**Background**

Telecom sites run on 48 V DC backed by a battery. Several rectifier modules work in parallel in a 1U shelf, feeding the equipment and floating the battery. We need a plug-in rectifier module for this shelf. Technicians replace it from the front while the site stays live.

**Goals**

- Supply 15 A at 42 to 58 V, set to 53.5 V.
- Accept 85 to 300 V AC, rated 220 V, with near-sinusoidal current. Output may fall below 176 V.
- Reach 93% efficiency at full load.
- Work with intake air up to 45 °C. Air passes front to rear and leaves at most 20 K warmer.
- Swap live without tools. A deliberate thumb release of 3 to 10 N must come first, and a module that is not fully home must not lock.
- Bear an 80 N pull at the grip, locked or released.
- Show power, warning and fault at the front.

**Constraints**

- Volume: 100,000 a year. Works cost: at most 60 euros.
- Mass: at most 1.5 kg.
- Bay: case 95.5 wide and 40.8 high. Front face to rear contact end: 208 mm.
- Front: at most 104 x 44 mm. In service, nothing stands more than 10 mm ahead of the face.
- Total height, with anything below the floor: 44.45 mm.
- Backplane socket: takes a 1.6 mm board edge, 78 mm wide, with a 2 mm key slot 2.5 mm right of centre.
- Shelf floor: a retention slot 46.4 mm right of centre, 2.2 wide and 7 long. Its front edge lies 16 mm behind the module's face. Anything entering it may reach 2.5 mm below the case.
- Protection: IP20. Reinforced insulation between mains and output, to IEC 62368-1.

# The design

**What the shelf and the load ask**

15 A at 58 V is 870 W. At 53.5 V the same power is 870 / 53.5 = 16.3 A, which sizes the output copper.

The losses I can assign are 19 W in the mains semiconductors, 4 W in the output MOSFETs, 14 W in the magnetics and 5 W for the fan. With shunt, fuses, copper and control I allow 50 W.

The mechanical cases are an 80 N pull on the released handle, and the same pull by someone who forgot the lock.

**Getting 50 W out of a 1U box**

| Option | Sized at the limits | Result |
|---|---|---|
| No fan | 0.062 m² of case at 10 W/(m² K): 50 / 0.62 = 81 K | Too hot, even with every face free |
| 30 mm fan between the sheets | 56% of a 40 mm fan's frontal area | Gives away flow |
| 40 x 40 x 28 fan | 16 CFM (7.6 l/s) free | Chosen |

At 15 K rise, 50 W needs 50 / (1.2 x 1005 x 0.015) = 2.8 l/s, or 37% of free flow. That leaves pressure for the grille, parts and rear vents.

The fan does not fit between the sheets: 40.8 less two 0.8 mm sheets leaves 39.2 mm. I notch floor and cover, so its frame stands 0.4 mm inside each outer face. The cover turns down behind the fan to stiffen the notch, and a bracket closes the way back beside it.

The mains heat sink's fins start at about the edge of the fan's hub, so blade air enters them. Air leaves through 56 square vents.

**A case of 0.8 mm steel**

An extruded aluminium case would need walls of about 1.5 mm, costing 1.4 mm of inside height. There is 33.4 mm from board to cover and the transformer is 32 mm tall, so the whole margin would go. Mass is not tight, so I use galvanised steel: a U-shaped base and a cover carrying the vent wall. Precoated strip also avoids painting the large pieces, which serves the cost.

Countersunk screws keep the sliding faces clear. Their tapped collars give (0.9 + 0.8) / 0.45 = 3.8 turns of thread, enough for light case screws.

**One handle that is also the latch**

| Option | Result |
|---|---|
| Captive screw | Needs a tool or slow turning |
| Bail across the front, separate spring latch | Lies over the 76.6 mm air opening; the latch says nothing about the handle |
| Upright handle with the tongue in one piece | Takes a 3.4 mm slot; chosen |

The handle is a 1.8 mm steel blank, edge-on at the right. Its heel drops 2.2 mm into the shelf's slot. Short of home, the heel rides on the shelf floor, so the handle stays open and cannot be locked.

The tongue lies 10.8 mm behind and 9.3 mm below the pivot. After 11 degrees it is inside the case and has moved back 1.6 mm. Shutting the handle uses that movement to draw the module home. After 45 degrees an arc slot meets a stop pin, and further pulling withdraws the module. A 27 degree ramp lets the shelf's lip lift a handle left shut but unlocked.

The handle runs inside the case's width, so the right wall starts 32 mm back. A 1.5 mm latch plate, joggled inward by 1.5 mm, carries the pivot and stop pin.

**Why the handle needs a lock**

Pulling the module's body pushes the tongue back, and that opens the handle: 80 N x 8.8 mm is 704 N mm, or 25 N at the tip. A friction detent that strong would have to be overcome at every swap. A slider therefore moves a nose across the handle's tip.

It travels 4 mm and clears the handle by 0.8 mm when open. Its moulded arm clicks over a ridge with 0.75 mm lift. With E at 2.7 GPa the arm presses with 6.5 N, which gives about 5 N at the thumb at a friction of 0.2.

If someone pulls the locked grip itself, the nose sees up to 80 x (19.9 + 8.8) / 27.8 = 83 N. This passes through the slider into the bezel and its snap hooks.

**Power path and live metal**

A boost stage gives the sinusoidal current and holds a 406 V link on two 450 V capacitors. A resonant half bridge and synchronous rectifiers follow, for efficiency. At 300 V AC the crest is 424 V and would pass this link, so above 270 V AC the controller lifts it to 432 V.

The capacitors bear that. Ripple is 920 / (314 x 0.00044 x 432) = 15 V from peak to peak, so the link peaks at 440 V. If the load drops off, the controller stops the boost stage at 445 V, or 449.5 V with sensing good to 1%. The choke then still holds 7 mJ at 6 A, which adds less than 0.1 V.

The mains sink is tied to the link's minus and is live. It stands 1.85 mm below the bare cover, and the lowest pins and screw heads stand 1.8 mm above the bare floor. Polycarbonate film therefore lines both. The grille is earthed through toothed washers and the bracket.

**Pieces and processes at 100,000 a year**

| Piece | Material | Process and what it asks |
|---|---|---|
| Base, cover | Galvanised DX51D, 0.8 | Progressive die; 1 mm inside bends, reliefs, burr inside; cover's rear wall folded last |
| Latch plate | Galvanised DX51D, 1.5 | Progressive die; one shallow joggle |
| Fan bracket | DC01, 0.8, black paint | Progressive die; threads masked |
| Grille | DC01, 0.7, black paint | Blank, press, pierce; 0.8 webs, rounded cells |
| Handle | S235, 1.8, black | Pierce, blank, tumble, coat; webs wider than the sheet is thick |
| Pivot rivet, stop pin | C10C, zinc | Cold heading; tails staked |
| Bezel | PC-ABS V0 | Injection moulding; draft, side actions for hooks |
| Slider | Acetal | Injection moulding; stepped parting |
| Light pipe | Clear PC V0 | Injection moulding; polished halves |
| Liners, pads, label | PC film, filled silicone, PET | Die cutting |
| Heat sinks | 6063-T6 | Extrude, saw, drill, tap |
| Main board | FR-4 of CTI 600, four layers of 2 oz | Etch, place, solder, varnish; resist and varnish of CTI 600 too |

Fan, semiconductors, magnetics, capacitors, standoffs and screws are bought.

**Assembly from the floor up**

1. Clinch the standoffs into the base. Stake stop pin and handle to the latch plate, then screw it in.
2. Lay in the floor liner.
3. Screw pads and devices to the sinks, solder them with the large parts, and lower the board onto its eight standoffs.
4. Screw fan and grille to the bracket and fit it from the front.
5. Close the lined cover.
6. Press the light pipe into the bezel, drop the slider in front of the bracket and snap the bezel on over it. The bezel needs no screws, which serves the cost. Add the label.

**Check against the brief**

| Target | Verdict |
|---|---|
| 15 A, 42 to 58 V | To be tested; 42 V is hardest to reach with the link lifted to 432 V |
| 85 to 300 V AC, sinusoidal current | To be tested; a link fixed at 406 V would fail above 406 / 1.414 = 287 V, so the controller lifts it to 432 V, 8 V above the highest crest |
| 93% efficiency | To be tested; 870 / 920 = 94.6% expected |
| 45 °C intake | To be tested; mains sink estimated at 45 + 15 + 35 = 95 °C |
| 20 K air rise, front to rear | To be tested; 15 K at 2.8 l/s |
| Live swap, no tools; no lock short of home | No tools and no false lock: met by the layout; live contacts to be tested |
| Release 3 to 10 N | To be tested; about 5 N calculated |
| 80 N pull | To be tested; locked, the bezel's hooks are the weak spot. The nose pulls 13.5 mm above the middle of the right one, which therefore bears more than 83 N; its bending and the hold of its 0.75 mm barb are to be worked out before release |
| Three indications | To be tested; three lamp windows are there, but the controller must drive the lamps |
| 60 euros | Not costed; steel case, one-piece handle and snap-on bezel serve it |
| 1.5 kg | Met by a rough sum: bought parts 0.4, sheet 0.4, board, sinks and rest 0.3, about 1.1 kg |
| Case and depth | Met: 95.5 x 40.8, 208 mm |
| Front 104 x 44, 10 mm ahead | Met: 103 x 43.3; shut handle 7.8 mm ahead |
| 44.45 mm total height | To be tested; 44.1 nominal, tongue to bezel top, and 44.1 + 0.1 + 0.1 = 44.3 with the pivot's play and the bezel's own on the case. The bezel's top wall is only 0.95 thick for this: 0.3 more would leave 0.05, less than the pivot's play alone. Whether tolerances keep within the 0.15 left is to be checked |
| Socket and floor slot | Met: 1.6 x 78 edge with key; tongue 1.8 wide, 6.1 long at the floor, 2.2 deep |
| IP20 | Openings met: 5.45 mm cells, 4.6 mm vents, where 12.5 mm is the limit; the grille's deflection under 30 N to be tested |
| Reinforced insulation | To be tested; on the board 6 mm lies between the sides, and the lifted link and the output add up to some 432 + 58 = 490 V. On common FR-4 6 mm covers only 300 V r.m.s., and the 10 mm for 500 V would cost board area. A laminate of CTI 600 needs 2 x 2.5 = 5 mm for 500 V. Couplers that bridge the gap get bodies of CTI 600 too |

Reducing output at low mains, lifting the link at high mains and lighting the lamps depend on controller firmware, which is still to be written.

The insulation tests hold up release first of all, because this insulation protects people from a shock.

design.py (build123d, millimetres) builds the pieces and their assembly, and ends with product, the parts list, where each made piece names the folder of its shop programs. Its other words: bodies: what moves as one, the first standing still; joins: how the copies of a body hold; joints: a tree, each at 0 in the pose drawn; after: joints that move first; holds_by: the pair that keeps a setting, or hand, or load; stops: copies that meet at the end of a range; followers: pushed along until they touch; cables: drawn only; order: each copy with the way it comes from, and how far; show: about six seconds of the product at work; stands: false if it is held, hung or bolted down; mounted: what a wall, door or bench holds; part_of: the larger machine; limbs: a latch, tab or flap that bends as part of its piece; yearly: how many are made in a year; spec: the ratings, loads, sizes and flows of such a product; tools: tool points with their payload. Part 1 of 2:

FILE: design.py
"""Plug-in telecom rectifier module: 220 V mains in, 53.5 V and 870 W out."""
from collections import namedtuple
from math import copysign, cos, degrees, radians, sin, sqrt, tan

from build123d import *


# Bezel; its face is y = 0
BEZEL_W, BEZEL_H, BEZEL_D, BEZEL_R = 103, 43.3, 8, 1.5
FACE, SKIRT, DRAFT, PLAY = 2.2, 1.6, 0.5, 0.1  # walls
MID_Z = 22.6  # the handle's tongue reaches down to z = 0
BEZEL_Z = 22.45  # middle of the bezel's outline; its top wall is thinner, to save height
AIR_W, AIR_H = 76.6, 36.8
LAMP_X, LAMP_PITCH, LAMP_W, LAMP_H = -45, 7.3, 3.4, 1.8
LAMPS_Z = [MID_Z + k * LAMP_PITCH for k in (-1, 0, 1)]
SLOT_X = 45.3  # left edge of the handle's slot
SCOOP_Z, SCOOP_DRAFT, SCOOP_WALL, SCOOP_TOP = 25, 2, 1.4, 31.5  # finger scoop; its wall stops under the slider's detent
SCOOP = [(-0.1, 3.2, 12), (0.4, 2.5, 11.5), (1.5, 2, 10.5), (3.5, 1.7, 9.5), (6.5, 1.5, 8.5)]  # depth, reach from the slot, half length
LABEL_W, LABEL_H, LABEL_T, LABEL_AT = 6.4, 10.8, 0.1, (41.5, 0, 7.1)

CASE_W, CASE_H, DEPTH = 95.5, 40.8, 208
SHEET, BEND_R, RELIEF = 0.8, 1, 1.2
BEND = BEND_R + SHEET
OUT_X, IN_X = CASE_W / 2, CASE_W / 2 - SHEET
BOTTOM, TOP = MID_Z - CASE_H / 2, MID_Z + CASE_H / 2
FLOOR, CEILING = BOTTOM + SHEET, TOP - SHEET
REAR, WALL_START = 200, 32  # the right wall leaves room for the handle
LID_SCREW_X, LID_SCREWS_Y = 43.4, (24, 42, 122)  # set in from the edge to clear the tabs' bends
TAB_W, TAB_X, TAB_ROOT = 8, 40, CEILING - BEND - SHEET  # tabs under the cover
LID_SLOTS, LID_SLOT = [(-24.5, 46), (37.5, 46)], (5.5, 1.5)
SLIDER_NOTCH = (30.5, 4.4)  # in the cover, under the bezel's skirt
SKIRT_Z, SIDE_SCREW_Z, SIDE_SCREWS_Y = 35.8, 38.5, (60, 122, 185)  # left side
VENT_WALL_Z, VENT_WALL_X, VENT, VENT_PITCH, VENTS, VENT_Z = 12, 44.4, 4.6, 6, (14, 4), 27.3  # rear wall
LIP_X, LIP_L = (-37, 27), 4.5  # stiffens the rear wall's foot
CORNER_Y, CORNER_Z, CORNER_TAB = 194, 18, 9  # screws and tabs at the rear corners
CASE_SCREW, CASE_HEAD, CASE_HOLE, CASE_SINK = 2.5, 3.9, 2.9, 4.1  # the heads lie under the faces that slide
COLLAR_H = 0.9  # as high as the sheet's metal gives: 3.8 turns of thread
FILM, LINER_X, LINER_Y, LINER_HOLE = 0.4, 38.5, (36, 198), 6  # insulating liners
LINER_Z, LINER_SIDE_Y, LINER_STEP = 36, (64, 189), (45, 45)  # right side of the floor liner
WING_X, WING_Y = 45, (50, 82)  # the cover liner reaches out over the boost choke's winding

# Latch plate, screwed inside the right wall; its set-in front carries the handle; places are (y, z)
HANDLE_X, LATCH_T, LATCH_R, LATCH_COLLAR = 45.5, 1.5, 0.75, 1
LATCH_X = HANDLE_X - PLAY / 2 - LATCH_T
LATCH_Z, LATCH_STEP, LATCH_END, LUG_TOP = (3.8, 37.8), (33, 11.5), 63, 14
LATCH_HOLES = [(48, 16.5), (48, 33), (58, 25)]
JOGGLE_Y, JOGGLE = 35, 10
JOGGLE_END = JOGGLE_Y + (IN_X - LATCH_T - LATCH_X) / tan(radians(JOGGLE))

# Snap hooks of the bezel: inner face of the wall, way out, height, width
HOOKS = [(-IN_X, -1, MID_Z - 11.2, 3.5), (-IN_X, -1, MID_Z + 11.2, 3.5), (LATCH_X, 1, 25.8, 10)]
HOOK_T, BARB, BARB_Y, HOOK_END, HOOK_PLAY = 1.6, 0.75, 14, 16.5, 0.3
HOOK_WINDOW = (BARB_Y - PLAY / 2, HOOK_END + HOOK_PLAY)
RIB_T = 1
RIBS = [(-IN_X - PLAY - RIB_T, 39.8), (OUT_X + PLAY, 41.8)]  # flank the cover, so that a push from the side frees no hook

# Grille
GRILLE_W, GRILLE_H, GRILLE_R, GRILLE_T = 80.4, 40.4, 17.5, 0.7  # its rim lies in a recess behind the bezel's face
TIP_ROOM = 0.4  # pockets in the bezel for the tips of the grille's screws
GRILLE_RISE, GRILLE_SLOPE, GRILLE_BEND = FACE - GRILLE_T, (15.7, 17.7), 1.5  # raised field, flush with the face; half heights of its top and foot
CELL_PITCH, CELL_WEB, CELL_R = 6.25, 0.8, 0.5
EARS, EAR_L, EAR_HOLE, POST_D, POST_H = [(-37.5, 15.5), (37.5, -15.5)], 24, 3.4, 4.2, 2.5  # their clinched posts fix and earth it

# Fan 40 x 28, holes 32 apart, and its bracket
BRACKET_Y, BRACKET_X, BRACKET_HOLE, INLET, INLET_H = FACE - GRILLE_T + POST_H, (-43.1, 42), 4.2, 37.6, 34.6
FAN_X, FAN_Y, FAN_S, FAN_T, FAN_P, FAN_HOLE = -2.7, BRACKET_Y + SHEET, 40, 28, 32, 3.4
FAN_BORE, FAN_HUB, FAN_FLANGE, FAN_RIB, FAN_BLADES = 38, 23, 4, 6.4, 5
NOTCH_W, NOTCH_END = 41, 33.8
NOTCH_LIP_Y, NOTCH_LIP_W, NOTCH_LIP_H = FAN_Y + FAN_T + 0.5, NOTCH_W - 2 * SHEET, 3.5  # the cover is turned down behind the fan
NOTCH_ROOT = NOTCH_LIP_Y + BEND + SHEET / 2
FAN_SCREWS = [(FAN_X + k * FAN_P / 2, MID_Z + k * FAN_P / 2) for k in (-1, 1)]
PORT_AT, PORT = (27, 37.8), (6, 4.4, 1)  # opening in the bracket, behind the grille's upper right
LEDGE_W, LEDGE_R, LEDGE_ROOT = 20, 0.5, 18.4  # bent forward over and under the inlet to back the grille's rim
FEET_X, FOOT_W, FOOT_SCREW_Y, FOOT_END = (-33, 25.5), 12, 9.5, 13.5
ARM_X, ARM_W, ARM_WIDENS, ARM_END = 36, 10.6, 12, 27  # top arm of the bracket

# Lock slider, drawn locked
WINDOW_X, WINDOW_END, WINDOW_Z, WINDOW_H = 36.3, 48.7, 39.3, 4.6
TRAVEL, THUMB_X, THUMB_Y, NOSE_Y, SLIDER_H = 4, (41.6, 44.8), -3, (-1.6, 0.8), 4.4
PLATE_X, PLATE_Y, PLATE_T = (35.2, 45.2), FACE + PLAY, BRACKET_Y - FACE - 2 * PLAY
PLATE_Z = (36.2, TOP + PLAY)  # the detent presses its upper edge on the bezel's skirt; it stops on the right rib
NOSE_LEAD = (0.9, 0.6)  # draws the handle home
DETENT_Z, DETENT_T, DETENT_ROOT, BUMP_X, BUMP = 33.6, 1.5, 1.5, 44.2, (2, 0.9)
DETENT, RIDGE_W, RIDGE_FALL, RIDGE_H = 0.75, 5, 0.9, 1.5  # lift at the peak; the flanks still press at either end

# Handle; places are (y, z), outlines are about its pivot
LEVER_T, HANDLE_R, EYE_R, EYE, HANDLE_AT, SWING = 1.8, 1, 4.2, 4.2, (5.2, 9.3), 45
TONGUE_Y, TONGUE_Z, TONGUE_R = 10.8, -HANDLE_AT[1], 0.5  # stands 2.2 out; its front face bears on the edge of the shelf's slot
RAMP_Y, RAMP = (12.6, 18.5), 27  # on the tongue's back: the shelf's lip lifts it
RAMP_END = (RAMP_Y[1], TONGUE_Z + (RAMP_Y[1] - RAMP_Y[0]) * tan(radians(RAMP)))
HANDLE_HEEL = [(TONGUE_Y, -6), (TONGUE_Y, TONGUE_Z), (RAMP_Y[0], TONGUE_Z), RAMP_END, (16.2, 3), (12, 11.5), (5.4, 15.5)]  # tongue and stop slot
HANDLE_OUTLINE = [(0, -EYE_R), *HANDLE_HEEL, (2.6, 31.5), (-4.2, 31.5), (-4.2, 27.3), (-13, 21.2), (-13, 12), (-4.2, 6), (-EYE_R, 0)]
HANDLE_WINDOW = [(1.5, 8.5), (2.6, 14), (1, 25), (-3.4, 25), (-10.4, 19.9), (-10.4, 13.4), (-3.2, 8.5)]
STOP_R, STOP_ANGLE, STOP_SLOT = 11, 45, 4.4  # the slot's ends stop the handle on a pin
STOP_AT = (HANDLE_AT[0] + STOP_R * cos(radians(STOP_ANGLE)), HANDLE_AT[1] + STOP_R * sin(radians(STOP_ANGLE)))
RIVET_D, RIVET_HEAD, RIVET_R, RIVET_TAIL, RIVET_SET, HOLE_PLAY = 4, (5.6, 0.9), 0.3, 2.5, (3.8, 0.6), 0.1
HANDLE_SHOULDER = LEVER_T + PLAY

# Light pipe: its tips are pressed into the bezel, and its bar lies flat between bezel and bracket but for its tips
PIPE_BAR, PIPE_REACH, PIPE_PRESS, LED_ROOM, LEDS_Y = BRACKET_Y - FACE - PLAY, 4.5, 0.06, 1.3, (20, 24.5, 29)

# Main board
BOARD_T, BOARD_W, STUD_H, STUD_D = 1.6, 92, 5, 5.4
BOARD_Z = BOTTOM + STUD_H
DECK = BOARD_Z + BOARD_T
BOARD_FRONT, BOARD_ARM, BOARD_REAR = 35.5, (-24.5, 15), 199
BOARD_SIDE, BOARD_NOTCH = 43, 39  # its right edge drops past the latch plate and the base's tabs
EDGE_W, KEY_X, KEY_W, BEVEL, BEVEL_L = 78, 2.5, 2, 20, 1.1
STUDS, M3_HOLE = [(-29, 19.5), (34.5, 41), (-41.5, 139), (41.5, 133), (-41.5, 194), (41.5, 194), (-6.5, 63.5), (15, 120.5)], 3.2
LINER_STUDS = [STUDS[3], *STUDS[6:]]

# Heat sinks: end of the devices' face, devices along it, and fins under and over their screws; the mains sink's lie behind the fan's blades
Sink = namedtuple("Sink", "at length devices width fin pitch under over")
MAINS_SINK = Sink(Location((4, 114, DECK), (0, 0, 180)), 76, {"D1": 12, "Q2": 30.5, "Q3": 43.5, "D2": 56.5, "Q1": 69.5}, 18, 1, 3.3, 3, 5)
OUTPUT_SINK = Sink(Pos(-31, 152, DECK), 26, {"Q4": 6.5, "Q5": 19.5}, 14, 1.4, 5, 2, 3)
SPINE, FIN_R, SINK_SCREW_X, SINK_SCREW_END, DEVICE_Z, PAD_T, PAD_Z = 4, 0.4, -7, 4, 16.2, 0.5, (1.5, 22)
LAND_W, LAND_H = 8, 1  # only this strip stands on the board, clear of pads and vias
TAB_T, BRIDGE_T, WASHER = 2.6, 3.5, (6, 0.8)

# Large bought parts on the board: lead diameter and leads in pin order, then places
LEAD_PLAY, LEAD_L, SNAP_L = 0.3, 3, 4
LEADS = {
    "MOSFET": (0.9, [(2.7, -2.54), (7, 0), (2.7, 2.54)]),
    "diode": (0.9, [(2.7, -2.54), (2.7, 2.54)]),
    "bridge": (1.2, [(2, k * 5.08) for k in (-1.5, -0.5, 0.5, 1.5)]),
    "boost choke": (1.3, [(6, 8), (-6, -8)]),
    "filter choke": (1, [(7.5, 5), (7.5, -5), (-7.5, -5), (-7.5, 5)]),
    "resonant choke": (1, [(6.35, -10.16), (-10.16, 10.16)]),  # PQ20/20 former, its other pins drawn out
    "output choke": (1.8, [(4.5, 0), (-4.5, 0)]),
    "transformer": (1.6, [(-8.89, -15.24), (8.89, -15.24)] + [(x, 15.24) for x in (-13.97, -8.89, -3.81, 3.81, 8.89, 13.97)]),  # PQ32/30 former
    "auxiliary": (0.6, [(x, 6.5) for x in (6.75, 2.25, -2.25, -6.75)] + [(-4.5, -6.5), (4.5, -6.5)]),
    "bulk": (1.7, [(5, 0), (-5, 0)]),
    "capacitor": (0.7, [(0, -2.5), (0, 2.5)]),
    "plug": (0.5, [(x, 0) for x in (-3, -1, 1, 3)]),
}
ON_SINK = {ref: sink.at * Pos(PAD_T, along) for sink in (MAINS_SINK, OUTPUT_SINK) for ref, along in sink.devices.items()}
ON_DECK = {
    "L1": ("filter choke", 27, 163.5, 0), "L2": ("filter choke", 27, 137.5, 0), "L3": ("boost choke", 32.5, 66, 0),
    "L4": ("resonant choke", -16, 101.5, 0), "L5": ("output choke", 0, 182.5, 0),
    "T1": ("transformer", -17, 131.5, 0), "T2": ("auxiliary", -37, 100.5, -90), "J2": ("plug", -30.5, 30, 0),
    "C1": ("bulk", -19, 50.5, 0), "C2": ("bulk", -19, 76.5, 0),
    "C3": ("capacitor", -15, 156.5, 0), "C4": ("capacitor", -15, 170, 0), "C5": ("capacitor", -1.5, 156.5, 0),
    "C42": ("capacitor", -1.5, 170, 0), "C43": ("capacitor", -14.5, 183.5, 0),
}
PARTS = {ref: ({"D1": "bridge", "D2": "diode"}.get(ref, "MOSFET"), at) for ref, at in ON_SINK.items()}
PARTS |= {ref: (kind, Location((x, y, DECK), (0, 0, turn))) for ref, (kind, x, y, turn) in ON_DECK.items()}

CUT, UP = Mode.SUBTRACT, (Align.CENTER, Align.CENTER, Align.MIN)


def across(y):
    """Plane of x and z, facing the front."""
    return Plane.XZ.offset(-y)


def span(middle, width):
    return middle - width / 2, middle + width / 2


def block(x, y, z, mode=Mode.ADD):
    with Locations((min(x), min(y), min(z))):
        Box(*[abs(b - a) for a, b in (x, y, z)], align=Align.MIN, mode=mode)


def strip(points, thick=SHEET, radius=BEND_R):
    """Section of bent sheet about its middle line."""
    with BuildSketch() as section:
        with BuildLine():
            FilletPolyline(*points, radius=radius + thick / 2)
        trace(line_width=thick)
    return section.sketch


def countersinks(*places):
    """Each place lies on the outer face, with z pointing out."""
    with Locations(*places):
        CounterSinkHole(CASE_HOLE / 2, CASE_SINK / 2, SHEET, counter_sink_angle=90)


def collars(*places, thick=SHEET, high=COLLAR_H):
    """Tapped collars behind the outer sheet of the same places."""
    with Locations(*[place * Pos(0, 0, -SHEET - thick - high) for place in places]):
        Cylinder((CASE_SCREW + thick) / 2, high, align=UP)
        Cylinder(CASE_SCREW / 2, high + thick, align=UP, mode=CUT)


LID_SCREWS = [Pos(LID_SCREW_X, y, TOP) for y in LID_SCREWS_Y]
SIDE_SCREWS = [Location((-OUT_X, y, SIDE_SCREW_Z), (0, -90, 0)) for y in SIDE_SCREWS_Y]
CORNER_SCREWS = [Location((k * OUT_X, CORNER_Y, CORNER_Z), (0, k * 90, 0)) for k in (-1, 1)]
FOOT_SCREWS = [Location((x, FOOT_SCREW_Y, BOTTOM), (180, 0, 0)) for x in FEET_X]
LATCH_SCREWS = [Location((OUT_X, *at), (0, 90, 0)) for at in LATCH_HOLES]


def make_base():
    wall, floor, tab = OUT_X - SHEET / 2, FLOOR - SHEET / 2, CEILING - SHEET / 2
    with BuildPart() as base:
        with BuildSketch(across(FACE)):
            add(strip([(-wall, CEILING), (-wall, floor), (wall, floor), (wall, CEILING)]))
        extrude(amount=FACE - REAR)
        block((OUT_X - BEND - RELIEF, OUT_X), (0, WALL_START), (0, TOP), CUT)
        for y in LID_SCREWS_Y[1:]:
            block((IN_X, OUT_X), span(y, TAB_W + 2 * RELIEF), (TAB_ROOT, TOP), CUT)
            with BuildSketch(across(y)):
                add(strip([(wall, TAB_ROOT), (wall, tab), (TAB_X, tab)]))
            extrude(amount=TAB_W / 2, both=True)
        block(span(FAN_X, NOTCH_W), (0, NOTCH_END), (0, FLOOR), CUT)
        block((-OUT_X, BEND - IN_X), (0, BEZEL_D + PLAY), (0, TOP), CUT)
        for _, _, z, width in HOOKS[:2]:
            block((-OUT_X, -IN_X), HOOK_WINDOW, span(z, width + 2 * HOOK_PLAY), CUT)
        with Locations(*[(x, y, FLOOR) for x, y in STUDS]):
            Hole(STUD_D / 2, SHEET)
        countersinks(*SIDE_SCREWS, *CORNER_SCREWS, *FOOT_SCREWS, *LATCH_SCREWS)
        collars(*LID_SCREWS[1:])
    return base.part


def make_cover():
    side, top, rear, lip = IN_X - SHEET / 2, TOP - SHEET / 2, REAR - SHEET / 2, VENT_WALL_Z + SHEET / 2
    tab_end, lip_root = CORNER_Y - CORNER_TAB / 2, VENT_WALL_Z + BEND + SHEET
    with BuildPart() as cover:
        with BuildSketch(across(FACE)):
            add(strip([(-side, SKIRT_Z), (-side, top), (OUT_X, top)]))
        extrude(amount=FACE - (REAR - BEND - SHEET))
        with BuildSketch(Plane.YZ):
            add(strip([(REAR - BEND - SHEET, top), (rear, top), (rear, VENT_WALL_Z)]))
        extrude(amount=VENT_WALL_X, both=True)
        with BuildSketch(Plane.XY.offset(CORNER_Z)):
            add(strip([(-side, tab_end), (-side, rear), (side, rear), (side, tab_end)]))
        extrude(amount=CORNER_TAB / 2, both=True)
        block((LIP_X[0] - RELIEF, LIP_X[1] + RELIEF), (REAR - SHEET, REAR), (0, lip_root), CUT)
        with BuildSketch(Plane.YZ.offset(LIP_X[0])):
            add(strip([(rear, lip_root), (rear, lip), (REAR - LIP_L, lip)]))
        extrude(amount=LIP_X[1] - LIP_X[0])
        block(span(FAN_X, NOTCH_W), (0, NOTCH_ROOT), (CEILING, TOP), CUT)
        with BuildSketch(Plane.YZ.offset(FAN_X)):
            add(strip([(NOTCH_ROOT, top), (NOTCH_LIP_Y + SHEET / 2, top), (NOTCH_LIP_Y + SHEET / 2, TOP - NOTCH_LIP_H)]))
        extrude(amount=NOTCH_LIP_W / 2, both=True)
        block((SLIDER_NOTCH[0], OUT_X), (0, SLIDER_NOTCH[1]), (CEILING, TOP), CUT)
        with BuildSketch(Plane.XY.offset(CEILING)):
            with Locations(*LID_SLOTS):
                SlotOverall(*LID_SLOT)
        extrude(amount=SHEET, mode=CUT)
        countersinks(*LID_SCREWS)
        collars(*SIDE_SCREWS, *CORNER_SCREWS)
        with BuildSketch(across(REAR)):
            with Locations((0, VENT_Z)), GridLocations(VENT_PITCH, VENT_PITCH, *VENTS):
                RectangleRounded(VENT, VENT, SHEET / 2)
        extrude(amount=SHEET, mode=CUT)
    return cover.part


def latch_outline():
    """Seen from the side, with the hook's window and the rivet holes."""
    (low, high), (step_y, step_z), (_, _, hook_z, hook_w), front = LATCH_Z, LATCH_STEP, HOOKS[2], BEZEL_D + PLAY
    with BuildSketch() as outline:
        Polygon((FACE, low), (step_y, low), LATCH_STEP, (LATCH_END, step_z), (LATCH_END, high), (front, high), (front, LUG_TOP), (FACE, LUG_TOP), align=None)
        with Locations((HOOK_WINDOW[0], hook_z)):
            Rectangle(HOOK_WINDOW[1] - HOOK_WINDOW[0], hook_w + 2 * HOOK_PLAY, align=(Align.MIN, Align.CENTER), mode=CUT)
        fillet(outline.vertices(), LATCH_R)
        with Locations(HANDLE_AT, STOP_AT):
            Circle((RIVET_TAIL + HOLE_PLAY) / 2, mode=CUT)
    return outline.sketch


def make_latch_plate():
    front, rear = LATCH_X + LATCH_T / 2, IN_X - LATCH_T / 2
    with BuildPart() as plate:
        with BuildSketch():
            add(strip([(front, 0), (front, JOGGLE_Y), (rear, JOGGLE_END), (rear, LATCH_END)], LATCH_T, LATCH_T))
        extrude(amount=TOP)
        with BuildSketch(Plane.YZ):
            add(latch_outline())
        extrude(amount=OUT_X, mode=Mode.INTERSECT)
        collars(*LATCH_SCREWS, thick=LATCH_T, high=LATCH_COLLAR)
    return plate.part


def bracket_openings():
    with BuildSketch() as openings:
        with Locations((FAN_X, MID_Z)):
            Circle(INLET / 2)
            Rectangle(INLET + 1, INLET_H, mode=Mode.INTERSECT)
        with Locations(PORT_AT):
            RectangleRounded(*PORT)
    return openings.sketch

def make_fan_bracket():
    face, low = FAN_Y - SHEET / 2, FLOOR + BEND + SHEET
    with BuildPart() as bracket:
        block(BRACKET_X, (BRACKET_Y, FAN_Y), span(MID_Z, CASE_H - 2 * SHEET - 2 * PLAY))
        for k in (-1, 1):
            root, ledge = MID_Z + k * LEDGE_ROOT, MID_Z + k * (GRILLE_H - SHEET) / 2
            block(span(FAN_X, LEDGE_W + 2 * RELIEF), (BRACKET_Y, FAN_Y), (root, ledge), CUT)
            with BuildSketch(Plane.YZ.offset(FAN_X)):
                add(strip([(face, root), (face, ledge), (FACE, ledge)], radius=LEDGE_R))
            extrude(amount=LEDGE_W / 2, both=True)
        for x in FEET_X:
            block(span(x, FOOT_W + 2 * RELIEF), (BRACKET_Y, FAN_Y), (0, low), CUT)
            with BuildSketch(Plane.YZ.offset(x)):
                add(strip([(face, low), (face, FLOOR + SHEET / 2), (FOOT_END, FLOOR + SHEET / 2)]))
            extrude(amount=FOOT_W / 2, both=True)
        block((ARM_X - RELIEF, BRACKET_X[1]), (BRACKET_Y, FAN_Y), (TAB_ROOT, TOP), CUT)
        with BuildSketch(Plane.YZ.offset(ARM_X)):
            add(strip([(face, TAB_ROOT), (face, CEILING - SHEET / 2), (ARM_END, CEILING - SHEET / 2)]))
        extrude(amount=BRACKET_X[1] - ARM_X)
        block((ARM_X, ARM_X + ARM_W), (ARM_WIDENS, ARM_END), (CEILING - SHEET, CEILING))
        with BuildSketch(across(FAN_Y)):
            add(bracket_openings())
            with Locations(*FAN_SCREWS):
                Circle(BRACKET_HOLE / 2)
            with Locations((0, MID_Z)), Locations(*EARS):
                Circle(EAR_HOLE / 2)
        extrude(amount=SHEET, mode=CUT)
        collars(LID_SCREWS[0], *FOOT_SCREWS)
    return bracket.part

def make_hook(width):
    """About the wall's inner face, with the barb toward +x."""
    with BuildPart() as hook:
        with BuildSketch(across(FACE)):
            with Locations(((BARB - HOOK_T) / 2, 0)):
                Rectangle(HOOK_T + BARB + 2 * PLAY, width)
        extrude(amount=FACE - HOOK_END, taper=DRAFT)
        block((-PLAY, 1), (BEZEL_D, BARB_Y), span(0, width), CUT)
        with BuildSketch():
            Polygon((-2 * PLAY, HOOK_END), (1, BARB_Y), (1, HOOK_END), align=None)  # lead-in
        extrude(amount=width, both=True, mode=CUT)
    return hook.part


def grille_outline(play=0):
    with BuildSketch() as outline:
        RectangleRounded(GRILLE_W + 2 * play, GRILLE_H + 2 * play, GRILLE_R)
        for x, z in EARS:
            width = GRILLE_H - 2 * abs(z)
            with Locations((x - copysign(EAR_L - width, x) / 2, z)):
                SlotOverall(EAR_L + 2 * play, width + 2 * play)
    return outline.sketch


def make_bezel_hollow():
    with BuildPart() as hollow:
        with BuildSketch(across(FACE)):
            with Locations((0, MID_Z)):
                RectangleRounded(BEZEL_W - 2 * SKIRT, CASE_H + 2 * PLAY, BEZEL_R / 3)
        extrude(amount=FACE - BEZEL_D, taper=-DRAFT)
        with BuildSketch(across(FACE)):
            with Locations((0, MID_Z)):
                add(grille_outline(PLAY))
        extrude(amount=GRILLE_T)
        with Locations(*[Location((x, FACE - GRILLE_T, MID_Z + z), (90, 0, 0)) for x, z in EARS]):
            Cylinder(POST_D / 2, TIP_ROOM, align=UP)
    return hollow.part


def make_scoop():
    """Room for a fingertip beside the handle: the face rolls over into it, and both ends run out into the slot's side."""
    with BuildPart() as scoop:
        for y, reach, half in SCOOP:
            with BuildSketch(across(y)):
                with BuildLine(Location((SLOT_X + PLAY + y * tan(radians(SCOOP_DRAFT)), SCOOP_Z))):
                    for end in (-half, half):
                        Bezier((0, end), (0, 0.6 * end), (-reach, 0.7 * end), (-reach, 0))
                    Polyline((0, half), (half / 4, half), (half / 4, -half), (0, -half))
                make_face()
        loft()
    return scoop.part


def make_scoop_wall():
    with BuildPart() as wall:
        with BuildSketch(across(FACE)):
            Polygon((0, 0), (SLOT_X, 0), (SLOT_X, SCOOP_TOP), (0, SCOOP_TOP), align=None)
        extrude(amount=FACE - BEZEL_D, taper=DRAFT)
        add(Pos(-SCOOP_WALL, 0, 0) * make_scoop(), mode=Mode.INTERSECT)
    return wall.part


def make_bezel():
    with BuildPart() as bezel:
        with BuildSketch(across(BEZEL_D)):
            with Locations((0, BEZEL_Z)):
                RectangleRounded(BEZEL_W, BEZEL_H, BEZEL_R)
        extrude(amount=BEZEL_D, taper=DRAFT)
        fillet(bezel.faces().sort_by(Axis.Y)[0].edges(), 0.5)
        add(make_bezel_hollow(), mode=CUT)
        with BuildSketch(across(FACE)):
            with Locations((0, MID_Z)):
                SlotOverall(AIR_W, AIR_H)
            with Locations(*[(LAMP_X, z) for z in LAMPS_Z]):
                SlotOverall(LAMP_W - PIPE_PRESS, LAMP_H - PIPE_PRESS)
            with Locations((WINDOW_X, WINDOW_Z)):
                RectangleRounded(WINDOW_END - WINDOW_X, WINDOW_H, 0.5, align=(Align.MIN, Align.CENTER))
            with Locations((SLOT_X, BOTTOM)):
                RectangleRounded(WINDOW_END - SLOT_X, WINDOW_Z - BOTTOM, 0.5, align=Align.MIN)
        extrude(amount=FACE, mode=CUT)
        chamfer([e for w in bezel.faces().sort_by(Axis.Y)[0].inner_wires() if w.length > 20 for e in w.edges()], 0.4)
        for x, way, z, width in HOOKS:
            with Locations(Location((x, 0, z), (0, 90 - 90 * way, 0))):
                add(make_hook(width))
        add(make_scoop_wall())
        add(make_scoop(), mode=CUT)
        with BuildSketch(across(FACE)):
            for x, z in RIBS:
                with Locations((x, z)):
                    Rectangle(RIB_T, TOP + 0.5 - z, align=Align.MIN)
        extrude(amount=FACE - BEZEL_D, taper=DRAFT)
        with BuildSketch(across(FACE)):  # ridge that the slider's detent clicks over
            with Locations((BUMP_X - TRAVEL / 2, DETENT_Z - BUMP[1] + DETENT)):
                half = RIDGE_W / 2
                Polygon((0, 0), (-half, -RIDGE_FALL), (-half, -RIDGE_H), (half, -RIDGE_H), (half, -RIDGE_FALL), align=None)
        extrude(amount=-PLATE_T)
    return bezel.part


def make_grille_dish(reach):
    """The pressed sheet before it is trimmed and pierced, about the middle of its back."""
    straight, rim = (AIR_W - AIR_H) / 2, -GRILLE_T / 2
    section = strip([(0, rim - GRILLE_RISE), (GRILLE_SLOPE[0], rim - GRILLE_RISE), (GRILLE_SLOPE[1], rim), (reach, rim)], GRILLE_T, GRILLE_BEND)
    with BuildPart() as dish:
        with BuildSketch(Plane((straight, 0, 0), (0, 0, 1), (-1, 0, 0))):
            add(section)
        extrude(amount=straight)
        with BuildSketch(Plane((straight, 0, 0), (0, 0, 1), (-1, 0, 0))):
            add(section)
        revolve(axis=Axis((straight, 0, 0), (0, 1, 0)), revolution_arc=90)
        mirror(about=Plane.XY)
        mirror(about=Plane.YZ)
    return dish.part


def grille_cells():
    column = CELL_PITCH * sqrt(3) / 2
    with BuildSketch() as cells:
        with Locations(*[(i * column, (j + i % 2 / 2) * CELL_PITCH) for i in range(-7, 8) for j in range(-3, 4)]):
            RegularPolygon((CELL_PITCH - CELL_WEB) / 2, 6, major_radius=False)
        fillet(cells.vertices(), CELL_R)
        SlotOverall(AIR_W + 0.6, AIR_H + 0.6, mode=Mode.INTERSECT)
    return [cell for cell in cells.faces() if cell.area > 4]


def make_grille():
    with BuildPart() as grille:
        add(make_grille_dish(GRILLE_H))
        with BuildSketch(Plane.XZ):
            add(grille_outline())
            add(grille_cells(), mode=CUT)
            with Locations(*EARS):
                Circle(POST_D / 2, mode=CUT)
        extrude(amount=FACE, mode=Mode.INTERSECT)
    return grille.part


def make_slider_core():
    """Pocket behind the thumb rib."""
    with BuildPart() as core:
        with BuildSketch(across(PLATE_Y + PLATE_T)):
            with Locations((THUMB_X[0] + 1.3, 0)):
                Rectangle(2, 1.8)
        extrude(amount=FACE - THUMB_Y, taper=1)
    return core.part


def slider_back():
    """From the nose's tip to the plate; the mould parts here."""
    return [(WINDOW_END, NOSE_Y[1] - NOSE_LEAD[1]), (WINDOW_END - NOSE_LEAD[0], NOSE_Y[1]), (PLATE_X[1] + PLAY, NOSE_Y[1]), (PLATE_X[1], PLATE_Y)]


def make_slider():
    """About the middle height of its window."""
    back, foot, (low, high) = PLATE_Y, WINDOW_X + TRAVEL, [z - WINDOW_Z for z in PLATE_Z]
    arm = DETENT_Z - WINDOW_Z
    with BuildPart() as slider:
        with BuildSketch():
            Polygon((foot, back), (foot + PLAY, 0), (THUMB_X[0], THUMB_Y), (THUMB_X[1], THUMB_Y), (PLATE_X[1] + 0.5, NOSE_Y[0]),
                    (WINDOW_END, NOSE_Y[0]), *slider_back(), align=None)
        extrude(amount=SLIDER_H, both=True)
        fillet(slider.edges().filter_by(Axis.Z).filter_by_position(Axis.Y, THUMB_Y, NOSE_Y[0]), 0.5)
        with BuildSketch(across(back)):
            Rectangle(BEZEL_W, SLIDER_H)
        extrude(amount=back - THUMB_Y, taper=1, mode=Mode.INTERSECT)
        block(PLATE_X, (back, back + PLATE_T), (low, high))
        block((PLATE_X[1], RIBS[1][0]), (back, back + PLATE_T), (RIBS[1][1] - WINDOW_Z, high))
        block((PLATE_X[0], PLATE_X[0] + DETENT_ROOT), (back, back + PLATE_T), (arm, low))
        block((PLATE_X[0], PLATE_X[1]), (back, back + PLATE_T), (arm, arm + DETENT_T))
        with BuildSketch(across(back)):
            with Locations((BUMP_X, arm)):
                Trapezoid(*BUMP, 50, rotation=180, align=(Align.CENTER, Align.MIN))
        extrude(amount=-PLATE_T)
        add(make_slider_core(), mode=CUT)
    return slider.part


def make_light_pipe():
    """About the lamps' column; three branches turn down onto the board's LEDs."""
    with BuildPart() as pipe:
        for k, (y, z) in enumerate(zip(LEDS_Y, LAMPS_Z)):
            with BuildSketch(Plane.YZ):
                add(strip([(FACE, z), (y, z), (y, DECK + LED_ROOM)], LAMP_H, 3 + 5 * k))
            extrude(amount=LAMP_W / 2, both=True)
            with BuildSketch(across(FACE)):
                with Locations((0, z)):
                    SlotOverall(LAMP_W, LAMP_H)
            extrude(amount=FACE)
        with BuildSketch(Plane.YZ) as bar:
            with Locations((FACE + PIPE_BAR / 2, MID_Z)):
                Rectangle(PIPE_BAR, 2 * LAMP_PITCH + LAMP_H + 1)
        extrude(bar.sketch, amount=PIPE_REACH, taper=DRAFT)
        extrude(bar.sketch, amount=-LAMP_W / 2)
    return pipe.part


def handle_blank():
    """Grip, eye and tongue in one: the handle shuts only when the tongue has dropped into the shelf's slot."""
    short = degrees((STOP_SLOT - RIVET_D) / 2 / STOP_R)  # the pin has play at the slot's sides only
    with BuildSketch() as window:
        Polygon(*HANDLE_WINDOW, align=None)
        fillet(window.vertices(), HANDLE_R)
    with BuildSketch() as blank:
        Polygon(*HANDLE_OUTLINE, align=None)
        bite, *corners = blank.vertices().sort_by_distance((TONGUE_Y, TONGUE_Z))
        fillet([v for v in corners if v.X != 0 and v.Y != 0], HANDLE_R)
        fillet(blank.vertices().sort_by_distance(bite)[0], TONGUE_R)
        Circle(EYE_R)
        Circle(EYE / 2, mode=CUT)
        add(window.sketch, mode=CUT)
        SlotArc(Edge.make_circle(STOP_R, start_angle=STOP_ANGLE - SWING + short, end_angle=STOP_ANGLE - short), STOP_SLOT, mode=CUT)
    return blank.sketch


def make_handle():
    with BuildPart() as handle:
        with BuildSketch(Plane.YZ):
            add(handle_blank())
        extrude(amount=LEVER_T)
    return handle.part


def make_rivet(shoulder, headed=True, staked=True):
    """Shoulder rivet, or without a head the stop pin; z = 0 bears on the latch plate, and the tail is upset behind it."""
    tail = RIVET_SET[1] * (RIVET_SET[0] / RIVET_TAIL) ** 2
    with BuildPart() as rivet:
        Cylinder(RIVET_D / 2, shoulder, align=UP)
        if headed:
            with Locations((0, 0, shoulder)):
                Cylinder(RIVET_HEAD[0] / 2, RIVET_HEAD[1], align=UP)
        fillet(rivet.edges().sort_by(Axis.Z)[-1], RIVET_R)
        with Locations(Rot(180, 0, 0)):
            Cylinder(RIVET_TAIL / 2, LATCH_T + (0 if staked else tail), align=UP)
        if staked:
            with Locations((0, 0, -LATCH_T - RIVET_SET[1])):
                Cylinder(RIVET_SET[0] / 2, RIVET_SET[1], align=UP)
    return rivet.part


def make_label():
    with BuildPart() as label:
        with BuildSketch(Plane.XZ):
            RectangleRounded(LABEL_W, LABEL_H, 0.6)
        extrude(amount=LABEL_T)
    return label.part


def make_floor_liner():
    with BuildPart() as liner:
        with BuildSketch(across(LINER_SIDE_Y[0])):
            add(strip([(0, FLOOR + FILM / 2), (IN_X - FILM / 2, FLOOR + FILM / 2), (IN_X - FILM / 2, LINER_Z)], FILM))
        extrude(amount=LINER_SIDE_Y[0] - LINER_SIDE_Y[1])
        block((-LINER_X, LINER_X), LINER_Y, (FLOOR, FLOOR + FILM))
        block((0, LINER_STEP[0]), (LINER_Y[0], LINER_SIDE_Y[0]), (FLOOR, FLOOR + FILM))
        block((STUDS[1][0] - LINER_HOLE, OUT_X), (0, LINER_STEP[1]), (0, TOP), CUT)
        with Locations(*[(x, y, FLOOR) for x, y in LINER_STUDS]):
            Hole(LINER_HOLE / 2, 2 * FILM)
    return liner.part


def make_cover_liner():
    with BuildPart() as liner:
        block((-LINER_X, LINER_X), LINER_Y, (0, FILM))
        block((0, WING_X), WING_Y, (0, FILM))
    return liner.part


def on_plan(place, points):
    """Where points of a part lie on the board."""
    return [tuple(round(v, 3) for v in (place * Pos(*point)).position)[:2] for point in points]


def sink_feet(sink):
    return [(SINK_SCREW_X, along) for along in (SINK_SCREW_END, sink.length - SINK_SCREW_END)]


SINK_SCREWS = [at for sink in (MAINS_SINK, OUTPUT_SINK) for at in on_plan(sink.at, sink_feet(sink))]


def board_outline():
    half, edge, (arm_x, arm_y), key = BOARD_W / 2, EDGE_W / 2, BOARD_ARM, span(KEY_X, KEY_W)
    (_, first), (second, past) = [span(y, TAB_W + 2) for y in LID_SCREWS_Y[1:]]
    with BuildSketch() as outline:
        Polygon((-half, arm_y), (arm_x, arm_y), (arm_x, BOARD_FRONT), (BOARD_NOTCH, BOARD_FRONT), (BOARD_NOTCH, first), (BOARD_SIDE, first),
                (BOARD_SIDE, second), (BOARD_NOTCH, second), (BOARD_NOTCH, past), (half, past),
                (half, BOARD_REAR), (edge, BOARD_REAR), (edge, DEPTH), (key[1], DEPTH), (key[1], BOARD_REAR), (key[0], BOARD_REAR),
                (key[0], DEPTH), (-edge, DEPTH), (-edge, BOARD_REAR), (-half, BOARD_REAR), align=None)
        fillet(outline.vertices(), 0.8)
    return outline.sketch


def make_board():
    holes = [(at, M3_HOLE) for at in STUDS + SINK_SCREWS]
    holes += [(at, LEADS[kind][0] + LEAD_PLAY) for kind, place in PARTS.values() for at in on_plan(place, LEADS[kind][1])]
    lead = BEVEL_L * tan(radians(BEVEL))
    with BuildPart() as board:
        with BuildSketch():
            add(board_outline())
            add([Pos(*at) * Face(Wire.make_circle(d / 2)) for at, d in holes], mode=CUT)
        extrude(amount=BOARD_T)
        with BuildSketch(Plane.YZ):
            for z, way in ((0, 1), (BOARD_T, -1)):
                Polygon((DEPTH - BEVEL_L, z), (DEPTH, z), (DEPTH, z + way * lead), align=None)
        extrude(amount=EDGE_W, both=True, mode=CUT)
    return board.part


def sink_section(sink):
    """x = 0 is the devices' face; the fins stand to the left."""
    fins = [DEVICE_Z + (k + 0.5) * sink.pitch for k in range(-sink.under, sink.over)]
    with BuildSketch() as section:
        Rectangle(SPINE, fins[-1] + sink.fin / 2, align=(Align.MAX, Align.MIN))
        Rectangle(sink.width, SPINE, align=(Align.MAX, Align.MIN))
        with Locations(*[(0, z) for z in fins]):
            Rectangle(sink.width, sink.fin, align=(Align.MAX, Align.CENTER))
        fillet(section.vertices().filter_by_position(Axis.X, -sink.width, -SPINE), FIN_R)
        Rectangle(sink.width, LAND_H, align=(Align.MAX, Align.MIN), mode=CUT)
        with Locations((SINK_SCREW_X, 0)):
            Rectangle(LAND_W, LAND_H, align=(Align.CENTER, Align.MIN))
    return section.sketch


def make_sink(sink):
    with BuildPart() as part:
        with BuildSketch(Plane.XZ):
            add(sink_section(sink))
        extrude(amount=-sink.length)
        with Locations(*[Location((0, along, DEVICE_Z), (0, 90, 0)) for along in sink.devices.values()]):
            Hole(1.5, SPINE + 1)  # M3
        with Locations(*sink_feet(sink)):
            Cylinder(1.5, SPINE, align=UP, mode=CUT)  # M3
    return part.part


def make_pad(sink):
    with BuildPart() as pad:
        block((0, PAD_T), (0, sink.length), PAD_Z)
        with Locations(*[Location((PAD_T, along, DEVICE_Z), (0, 90, 0)) for along in sink.devices.values()]):
            Hole(M3_HOLE / 2)
    return pad.part


# Bought parts, drawn to their outer sizes; those on the board stand on z = 0
def leads(kind, top):
    (d, places), length = LEADS[kind], SNAP_L if kind == "bulk" else LEAD_L
    with Locations(*[(x, y, -length) for x, y in places]):
        Cylinder(d / 2, length + top, align=UP)


def make_to220(kind):
    """Fully insulated TO-220; a MOSFET's drain lead is bent forward for creepage."""
    with BuildPart() as device:
        block((0, TAB_T), (-5.1, 5.1), (3.6, 19.5))
        block((0, 4.7), (-5.1, 5.1), (3.6, 12.8))
        with Locations(Location((TAB_T, 0, DEVICE_Z), (0, 90, 0))):
            Hole(M3_HOLE / 2)
        leads(kind, 4)
        if kind == "MOSFET":
            block((2.3, 7.3), (-0.3, 0.3), (3.3, 3.9))
    return device.part


def make_bridge():
    """GBU case."""
    with BuildPart() as bridge:
        block((0, BRIDGE_T), (-11, 11), (2, 20.5))
        with Locations(Location((BRIDGE_T, 0, DEVICE_Z), (0, 90, 0))):
            Hole(M3_HOLE / 2)
        leads("bridge", 2)
    return bridge.part


def make_ring_choke(kind, outer, width, foot, turn=0):
    """Wound ring standing on its base plate; its axis is y, or x when turned."""
    with BuildPart() as choke:
        with Locations(Location((0, 0, outer / 2 + 1), (90, turn, 0))):
            Cylinder(outer / 2, width)
            Cylinder(outer / 6, width, mode=CUT)
        fillet(choke.edges().filter_by(GeomType.CIRCLE), outer / 7)
        Box(*foot, 2, align=UP)
        leads(kind, 1)
    return choke.part


def make_ferrite(kind, core, bobbin, height):
    """Two ferrite halves round a winding, on a bobbin with pins."""
    with BuildPart() as ferrite:
        with Locations((0, 0, 2)):
            Box(*core, height - 2, align=UP)
        with Locations((0, 0, height / 2 + 1)):
            Box(core[0] * 0.85, core[1], height * 0.66, mode=CUT)
            Cylinder(core[0] * 0.4, height * 0.66)
        Box(*bobbin, 3, align=UP)
        leads(kind, 1)
    return ferrite.part


def make_can(kind, d, height):
    with BuildPart() as can:
        Cylinder(d / 2, height, align=UP)
        fillet(can.edges().sort_by(Axis.Z)[-1], 0.8)
        leads(kind, 1)
    return can.part


def make_fan_plug():
    """Four-pin header, 2 mm pitch, with the fan's plug in it."""
    with BuildPart() as plug:
        Box(9.9, 4.5, 8, align=UP)
        leads("plug", 1)
    return plug.part

def make_fan_frame():
    """The outlet is z = 0; the screw holes run through ribs from flange to flange."""
    with BuildPart() as frame:
        with BuildSketch(Plane.XY, Plane.XY.offset(FAN_T - FAN_FLANGE)):
            RectangleRounded(FAN_S, FAN_S, 3)
        extrude(amount=FAN_FLANGE)
        Cylinder(FAN_S / 2 - 0.1, FAN_T, align=UP)
        with GridLocations(FAN_P, FAN_P, 2, 2):
            Cylinder(FAN_RIB / 2, FAN_T, align=UP)
            Cylinder(FAN_HOLE / 2, FAN_T, align=UP, mode=CUT)
        Cylinder(FAN_BORE / 2, FAN_T, align=UP, mode=CUT)
        Cylinder(FAN_HUB / 2, FAN_FLANGE, align=UP)
        with PolarLocations((FAN_HUB + FAN_BORE) / 4, 4):
            Box((FAN_BORE - FAN_HUB) / 2 + 1, 1.5, FAN_FLANGE, align=UP)
    return frame.part


def make_fan_rotor():
    low, high, tip = FAN_FLANGE + 0.4, FAN_T - 1, FAN_BORE / 2 - 0.5
    with BuildPart() as blade:
        for radius, lean, chord in ((FAN_HUB / 2 - 3, 55, 17), (tip + 1, 35, 24)):
            with BuildSketch(Plane((radius, 0, high - 8), (0, cos(radians(lean)), sin(radians(lean))), (1, 0, 0))):
                Rectangle(chord, 1)
        loft()
        Cylinder(tip, high, align=UP, mode=Mode.INTERSECT)
    with BuildPart() as rotor:
        with BuildSketch(Plane.XZ):
            Polygon((0, low), (FAN_HUB / 2, low), (FAN_HUB / 2, high - 1.5), (FAN_HUB / 2 - 1.2, high - 0.5), (9, high - 0.5), (9, high),
                    (1.2, high), (1.2, high - 0.5), (0.8, high - 0.5), (0.8, high + 0.2), (0, high + 0.2), align=None)
        revolve(axis=Axis.Z)
        with PolarLocations(0, FAN_BLADES):
            add(blade.part)
    return rotor.part


def make_screw(d, length, head, height, sunk=False):
    """Cross-recessed; z = 0 is the face under the head, or the top of a countersunk one."""
    with BuildPart() as screw:
        if sunk:
            with Locations((0, 0, -height)):
                Cone(d / 2, head / 2, height, align=UP)
        else:
            Cylinder(head / 2, height, align=UP)
            fillet(screw.edges().sort_by(Axis.Z)[-1], height * 0.55)
        with Locations((0, 0, -length)):
            Cylinder(d / 2, length, align=UP)
        with Locations((0, 0, 0 if sunk else height)), PolarLocations(0, 2, angular_range=180):
            Box(d * 0.85, d * 0.2, d * 0.7, mode=CUT)
    return screw.part


def make_washer_screw(length):
    """M3; its captive spring washer is drawn pressed flat, on z = 0."""
    with BuildPart() as screw:
        Cylinder(WASHER[0] / 2, WASHER[1], align=UP)
        with Locations((0, 0, WASHER[1])):
            add(make_screw(3, length, 5.6, 2.4))
    return screw.part


def make_stud(d, height, sheet):
    with BuildPart() as stud:
        Cylinder(d / 2, height, align=UP)
        Cylinder((d + PLAY) / 2, sheet, align=UP)
        Hole(1.5)  # M3
    return stud.part


def on_board(*refs):
    return [PARTS[ref][1] for ref in refs]

if __name__ == "__main__":
    case_screw, latch_screw = [make_screw(CASE_SCREW, length, CASE_HEAD, (CASE_HEAD - CASE_SCREW) / 2, sunk=True) for length in (3, 4)]
    grille_screw, board_screw, device_screw = [make_washer_screw(length) for length in (4, 6, 8)]
    fan_screw, sink_screw = make_screw(4, 10, 6.4, 1.5), make_screw(3, 5, 5.6, 2.4)
    stud, post, mosfet = make_stud(STUD_D, STUD_H, SHEET), make_stud(POST_D, POST_H, GRILLE_T), make_to220("MOSFET")
    filter_choke, bulk, capacitor = make_ring_choke("filter choke", 23, 14, (20, 14)), make_can("bulk", 25, 30), make_can("capacitor", 12.5, 25)
    fan, seated = Location((FAN_X, FAN_Y + FAN_T, MID_Z), (90, 0, 0)), Pos(0, 0, (CASE_HEAD - CASE_SINK) / 2)
    assembly = Compound(children=[
        Pos() * make_base(),  # Base-1
        Pos() * make_cover(),  # Cover-1
        Pos() * make_latch_plate(),  # Latch plate-1
        Pos() * make_fan_bracket(),  # Fan bracket-1
        Pos() * make_bezel(),  # Bezel-1
        Pos(0, FACE, MID_Z) * make_grille(),  # Grille-1
        Pos(0, 0, WINDOW_Z) * make_slider(),  # Slider-1
        Pos(LAMP_X, 0, 0) * make_light_pipe(),  # Light pipe-1
        Pos(*LABEL_AT) * make_label(),  # Label-1
        Pos(HANDLE_X, *HANDLE_AT) * make_handle(),  # Handle-1
        Location((LATCH_X + LATCH_T, *HANDLE_AT), (0, 90, 0)) * make_rivet(HANDLE_SHOULDER),  # Handle rivet-1
        Location((LATCH_X + LATCH_T, *STOP_AT), (0, 90, 0)) * make_rivet(HANDLE_SHOULDER, headed=False),  # Stop pin-1
        Pos() * make_floor_liner(),  # Floor liner-1
        Pos(0, 0, CEILING - FILM) * make_cover_liner(),  # Cover liner-1
        Pos(0, 0, BOARD_Z) * make_board(),  # Main board-1
        MAINS_SINK.at * make_sink(MAINS_SINK),  # Mains heat sink-1
        OUTPUT_SINK.at * make_sink(OUTPUT_SINK),  # Output heat sink-1
        MAINS_SINK.at * make_pad(MAINS_SINK),  # Mains thermal pad-1
        OUTPUT_SINK.at * make_pad(OUTPUT_SINK),  # Output thermal pad-1
        *[place * mosfet for place in on_board("Q1", "Q2", "Q3")],  # Mains MOSFET
        *[place * mosfet for place in on_board("Q4", "Q5")],  # Output MOSFET
        on_board("D1")[0] * make_bridge(),  # Bridge rectifier-1
        on_board("D2")[0] * make_to220("diode"),  # Boost diode-1
        *[place * filter_choke for place in on_board("L1", "L2")],  # Filter choke
        on_board("L3")[0] * make_ring_choke("boost choke", 31, 17, (17, 22), turn=90),  # Boost choke-1
        on_board("L4")[0] * make_ferrite("resonant choke", (20.5, 14), (23, 23), 22),  # Resonant choke-1
        on_board("L5")[0] * make_ring_choke("output choke", 15, 8, (13, 8)),  # Output choke-1
        on_board("T1")[0] * make_ferrite("transformer", (32, 22), (32, 34), 32),  # Transformer-1
        on_board("T2")[0] * make_ferrite("auxiliary", (16, 5), (17, 16), 17),  # Auxiliary transformer-1
        *[place * bulk for place in on_board("C1", "C2")],  # Bulk capacitor
        *[place * capacitor for place in on_board("C3", "C4", "C5", "C42", "C43")],  # Output capacitor
        on_board("J2")[0] * make_fan_plug(),  # Fan connector-1
        fan * make_fan_frame(),  # Fan frame-1
        fan * make_fan_rotor(),  # Fan rotor-1
        *[Pos(x, y, BOTTOM) * stud for x, y in STUDS],  # Stud
        *[Pos(x, y, DECK) * board_screw for x, y in STUDS],  # Board screw
        *[Location((x, y, BOARD_Z), (180, 0, 0)) * sink_screw for x, y in SINK_SCREWS],  # Sink screw
        *[place * Location((BRIDGE_T if ref == "D1" else TAB_T, 0, DEVICE_Z), (0, 90, 0)) * device_screw for ref, place in ON_SINK.items()],  # Device screw
        *[Location((x, BRACKET_Y, z), (90, 0, 0)) * fan_screw for x, z in FAN_SCREWS],  # Fan screw
        *[Location((x, FACE - GRILLE_T, MID_Z + z), (-90, 0, 0)) * post for x, z in EARS],  # Grille post
        *[Location((x, FAN_Y, MID_Z + z), (-90, 0, 0)) * grille_screw for x, z in EARS],  # Grille screw
        *[place * seated * case_screw for place in FOOT_SCREWS + LID_SCREWS + SIDE_SCREWS + CORNER_SCREWS],  # Case screw
        *[place * seated * latch_screw for place in LATCH_SCREWS],  # Latch screw
    ])


def copies(name, first, last):
    return [f"{name}-{k}" for k in range(first, last + 1)]


def put(names, way, travel):
    return {"put": [names] if isinstance(names, str) else names, "from": way, "travel": travel}


def made(folder, material, finish, **more):
    return {"folder": folder, "material": material, "finish": finish} | more


def bought(name, material, finish, grams, **more):
    return {"bought": name, "material": material, "finish": finish, "grams": grams} | more


def thread(male, d, pitch, start, end):
    return [{"male": male, "d": d, "pitch": pitch, "from": [0, 0, start], "to": [0, 0, end]}]


def washer_screw(length, washer, grams):
    return bought(f"pan head screw M3 x {length} with captive {washer} washer", "steel", "zinc steel", grams, threads=thread(True, 3, 0.5, 0, WASHER[1] - length))


ABOVE, BELOW, LEFT, RIGHT, FRONT, BACK = [0, 0, 1], [0, 0, -1], [-1, 0, 0], [1, 0, 0], [0, -1, 0], [0, 1, 0]
FAN = "fan 40 x 40 x 28, ribbed frame, 12 V 4.8 W 16 CFM 180 Pa, with speed control and tacho leads"
SUNK = "countersunk screw M2.5 x {}, small head 3.9, with locking patch"
MAINS_DEVICES, OUTPUT_DEVICES = ["Boost diode-1", *copies("Mains MOSFET", 1, 3), "Bridge rectifier-1"], copies("Output MOSFET", 1, 2)
STANDING = [*copies("Filter choke", 1, 2), "Boost choke-1", "Resonant choke-1", "Output choke-1", "Transformer-1", "Auxiliary transformer-1",
            *copies("Bulk capacitor", 1, 2), *copies("Output capacitor", 1, 5), "Fan connector-1"]
HEAVY = ["Boost choke-1", "Resonant choke-1", "Transformer-1", *copies("Bulk capacitor", 1, 2)]

product = {
    "name": "48 V 15 A telecom rectifier module",
    "yearly": 100000,
    "pieces": {
        "Base": made("base", "galvanised steel DX51D", "zinc steel"),
        "Cover": made("cover", "galvanised steel DX51D", "zinc steel"),
        "Latch plate": made("latch_plate", "galvanised steel DX51D", "zinc steel"),
        "Fan bracket": made("fan_bracket", "steel DC01", "black paint"),
        "Bezel": made("bezel", "PC-ABS V0", "#26262b plastic"),
        "Grille": made("grille", "steel DC01", "black paint"),
        "Slider": made("slider", "acetal (POM)", "#d3d8d6 plastic"),
        "Light pipe": made("light_pipe", "PC V0", "clear"),
        "Label": made("label", "PET", "white plastic"),
        "Handle": made("handle", "mild steel S235", "blackened steel"),
        "Handle rivet": made("handle_rivet", "cold-heading steel C10C", "zinc steel", set=True),
        "Stop pin": made("stop_pin", "cold-heading steel C10C", "zinc steel", set=True),
        "Floor liner": made("floor_liner", "PC V0", "black plastic", flexible=True),
        "Cover liner": made("cover_liner", "PC V0", "black plastic", flexible=True),
        "Main board": made("main_board", "FR4 CTI 600", "green plastic"),  # with fuses, relay, film capacitors and all small parts
        "Mains heat sink": made("mains_sink", "aluminium 6063-T6", "aluminium"),
        "Output heat sink": made("output_sink", "aluminium 6063-T6", "aluminium"),
        "Mains thermal pad": made("mains_pad", "silicone", "grey rubber"),  # both pads: ceramic-filled on glass cloth, 2 W/(m K) or more, V0
        "Output thermal pad": made("output_pad", "silicone", "grey rubber"),
        "Mains MOSFET": bought("MOSFET 600 V 125 mohm, insulated TO-220, 3 W loss", "epoxy", "black plastic", 2),
        "Output MOSFET": bought("MOSFET 150 V 7.5 mohm, insulated TO-220, 2 W loss", "epoxy", "black plastic", 2),
        "Bridge rectifier": bought("bridge rectifier GBU8J 600 V 8 A, 7 W loss", "epoxy", "black plastic", 4),
        "Boost diode": bought("SiC diode 650 V 8 A, insulated TO-220, 3 W loss", "epoxy", "black plastic", 2),
        "Filter choke": bought("common-mode ring choke 2 x 3 mH 6 A, 1 W loss", "copper on ferrite", "copper", 22),
        "Boost choke": bought("ring choke 400 uH 6 A, 3 W loss", "copper on powder core", "copper", 55),
        "Resonant choke": bought("choke PQ20/20 24 uH 6 A, 2 W loss", "copper on ferrite", "#3a3a3c plastic", 24),
        "Output choke": bought("ring choke 1.5 uH 20 A", "copper on powder core", "copper", 8),
        "Transformer": bought("transformer PQ32/30, 19:5:5 turns, 120 uH, reinforced insulation, core taped, 7 W loss", "copper on ferrite", "#3a3a3c plastic", 105),
        "Auxiliary transformer": bought("flyback transformer EE16, 14 V and 20 V windings, reinforced insulation", "copper on ferrite", "#d8b628 plastic", 7),
        "Bulk capacitor": bought("electrolytic capacitor 220 uF 450 V 105 C, 25 x 30, snap-in with short 4 mm pins", "aluminium", "#4a2a24 plastic", 24),
        "Output capacitor": bought("electrolytic capacitor 560 uF 63 V 105 C, 12.5 x 25, 2.5 A ripple", "aluminium", "#4a2a24 plastic", 5),
        "Fan connector": bought("4-pin connector, 2 mm pitch, header and plug", "PA66 V0", "white plastic", 0.6),
        "Fan frame": bought(FAN, "pbt, glass-filled", "black plastic", 28),
        "Fan rotor": bought(FAN, "pbt, glass-filled", "#303036 plastic", 17),
        "Stud": bought("self-clinching standoff M3 x 5, heavy wall 5.4, for thin sheet", "steel", "zinc steel", 0.6, threads=thread(False, 3, 0.5, STUD_H, 0)),
        "Grille post": bought("self-clinching standoff M3 x 2.5, for thin sheet", "steel", "zinc steel", 0.2, threads=thread(False, 3, 0.5, POST_H, 0)),
        "Board screw": washer_screw(6, "conical", 0.8), "Device screw": washer_screw(8, "conical", 0.9), "Grille screw": washer_screw(4, "toothed", 0.7),
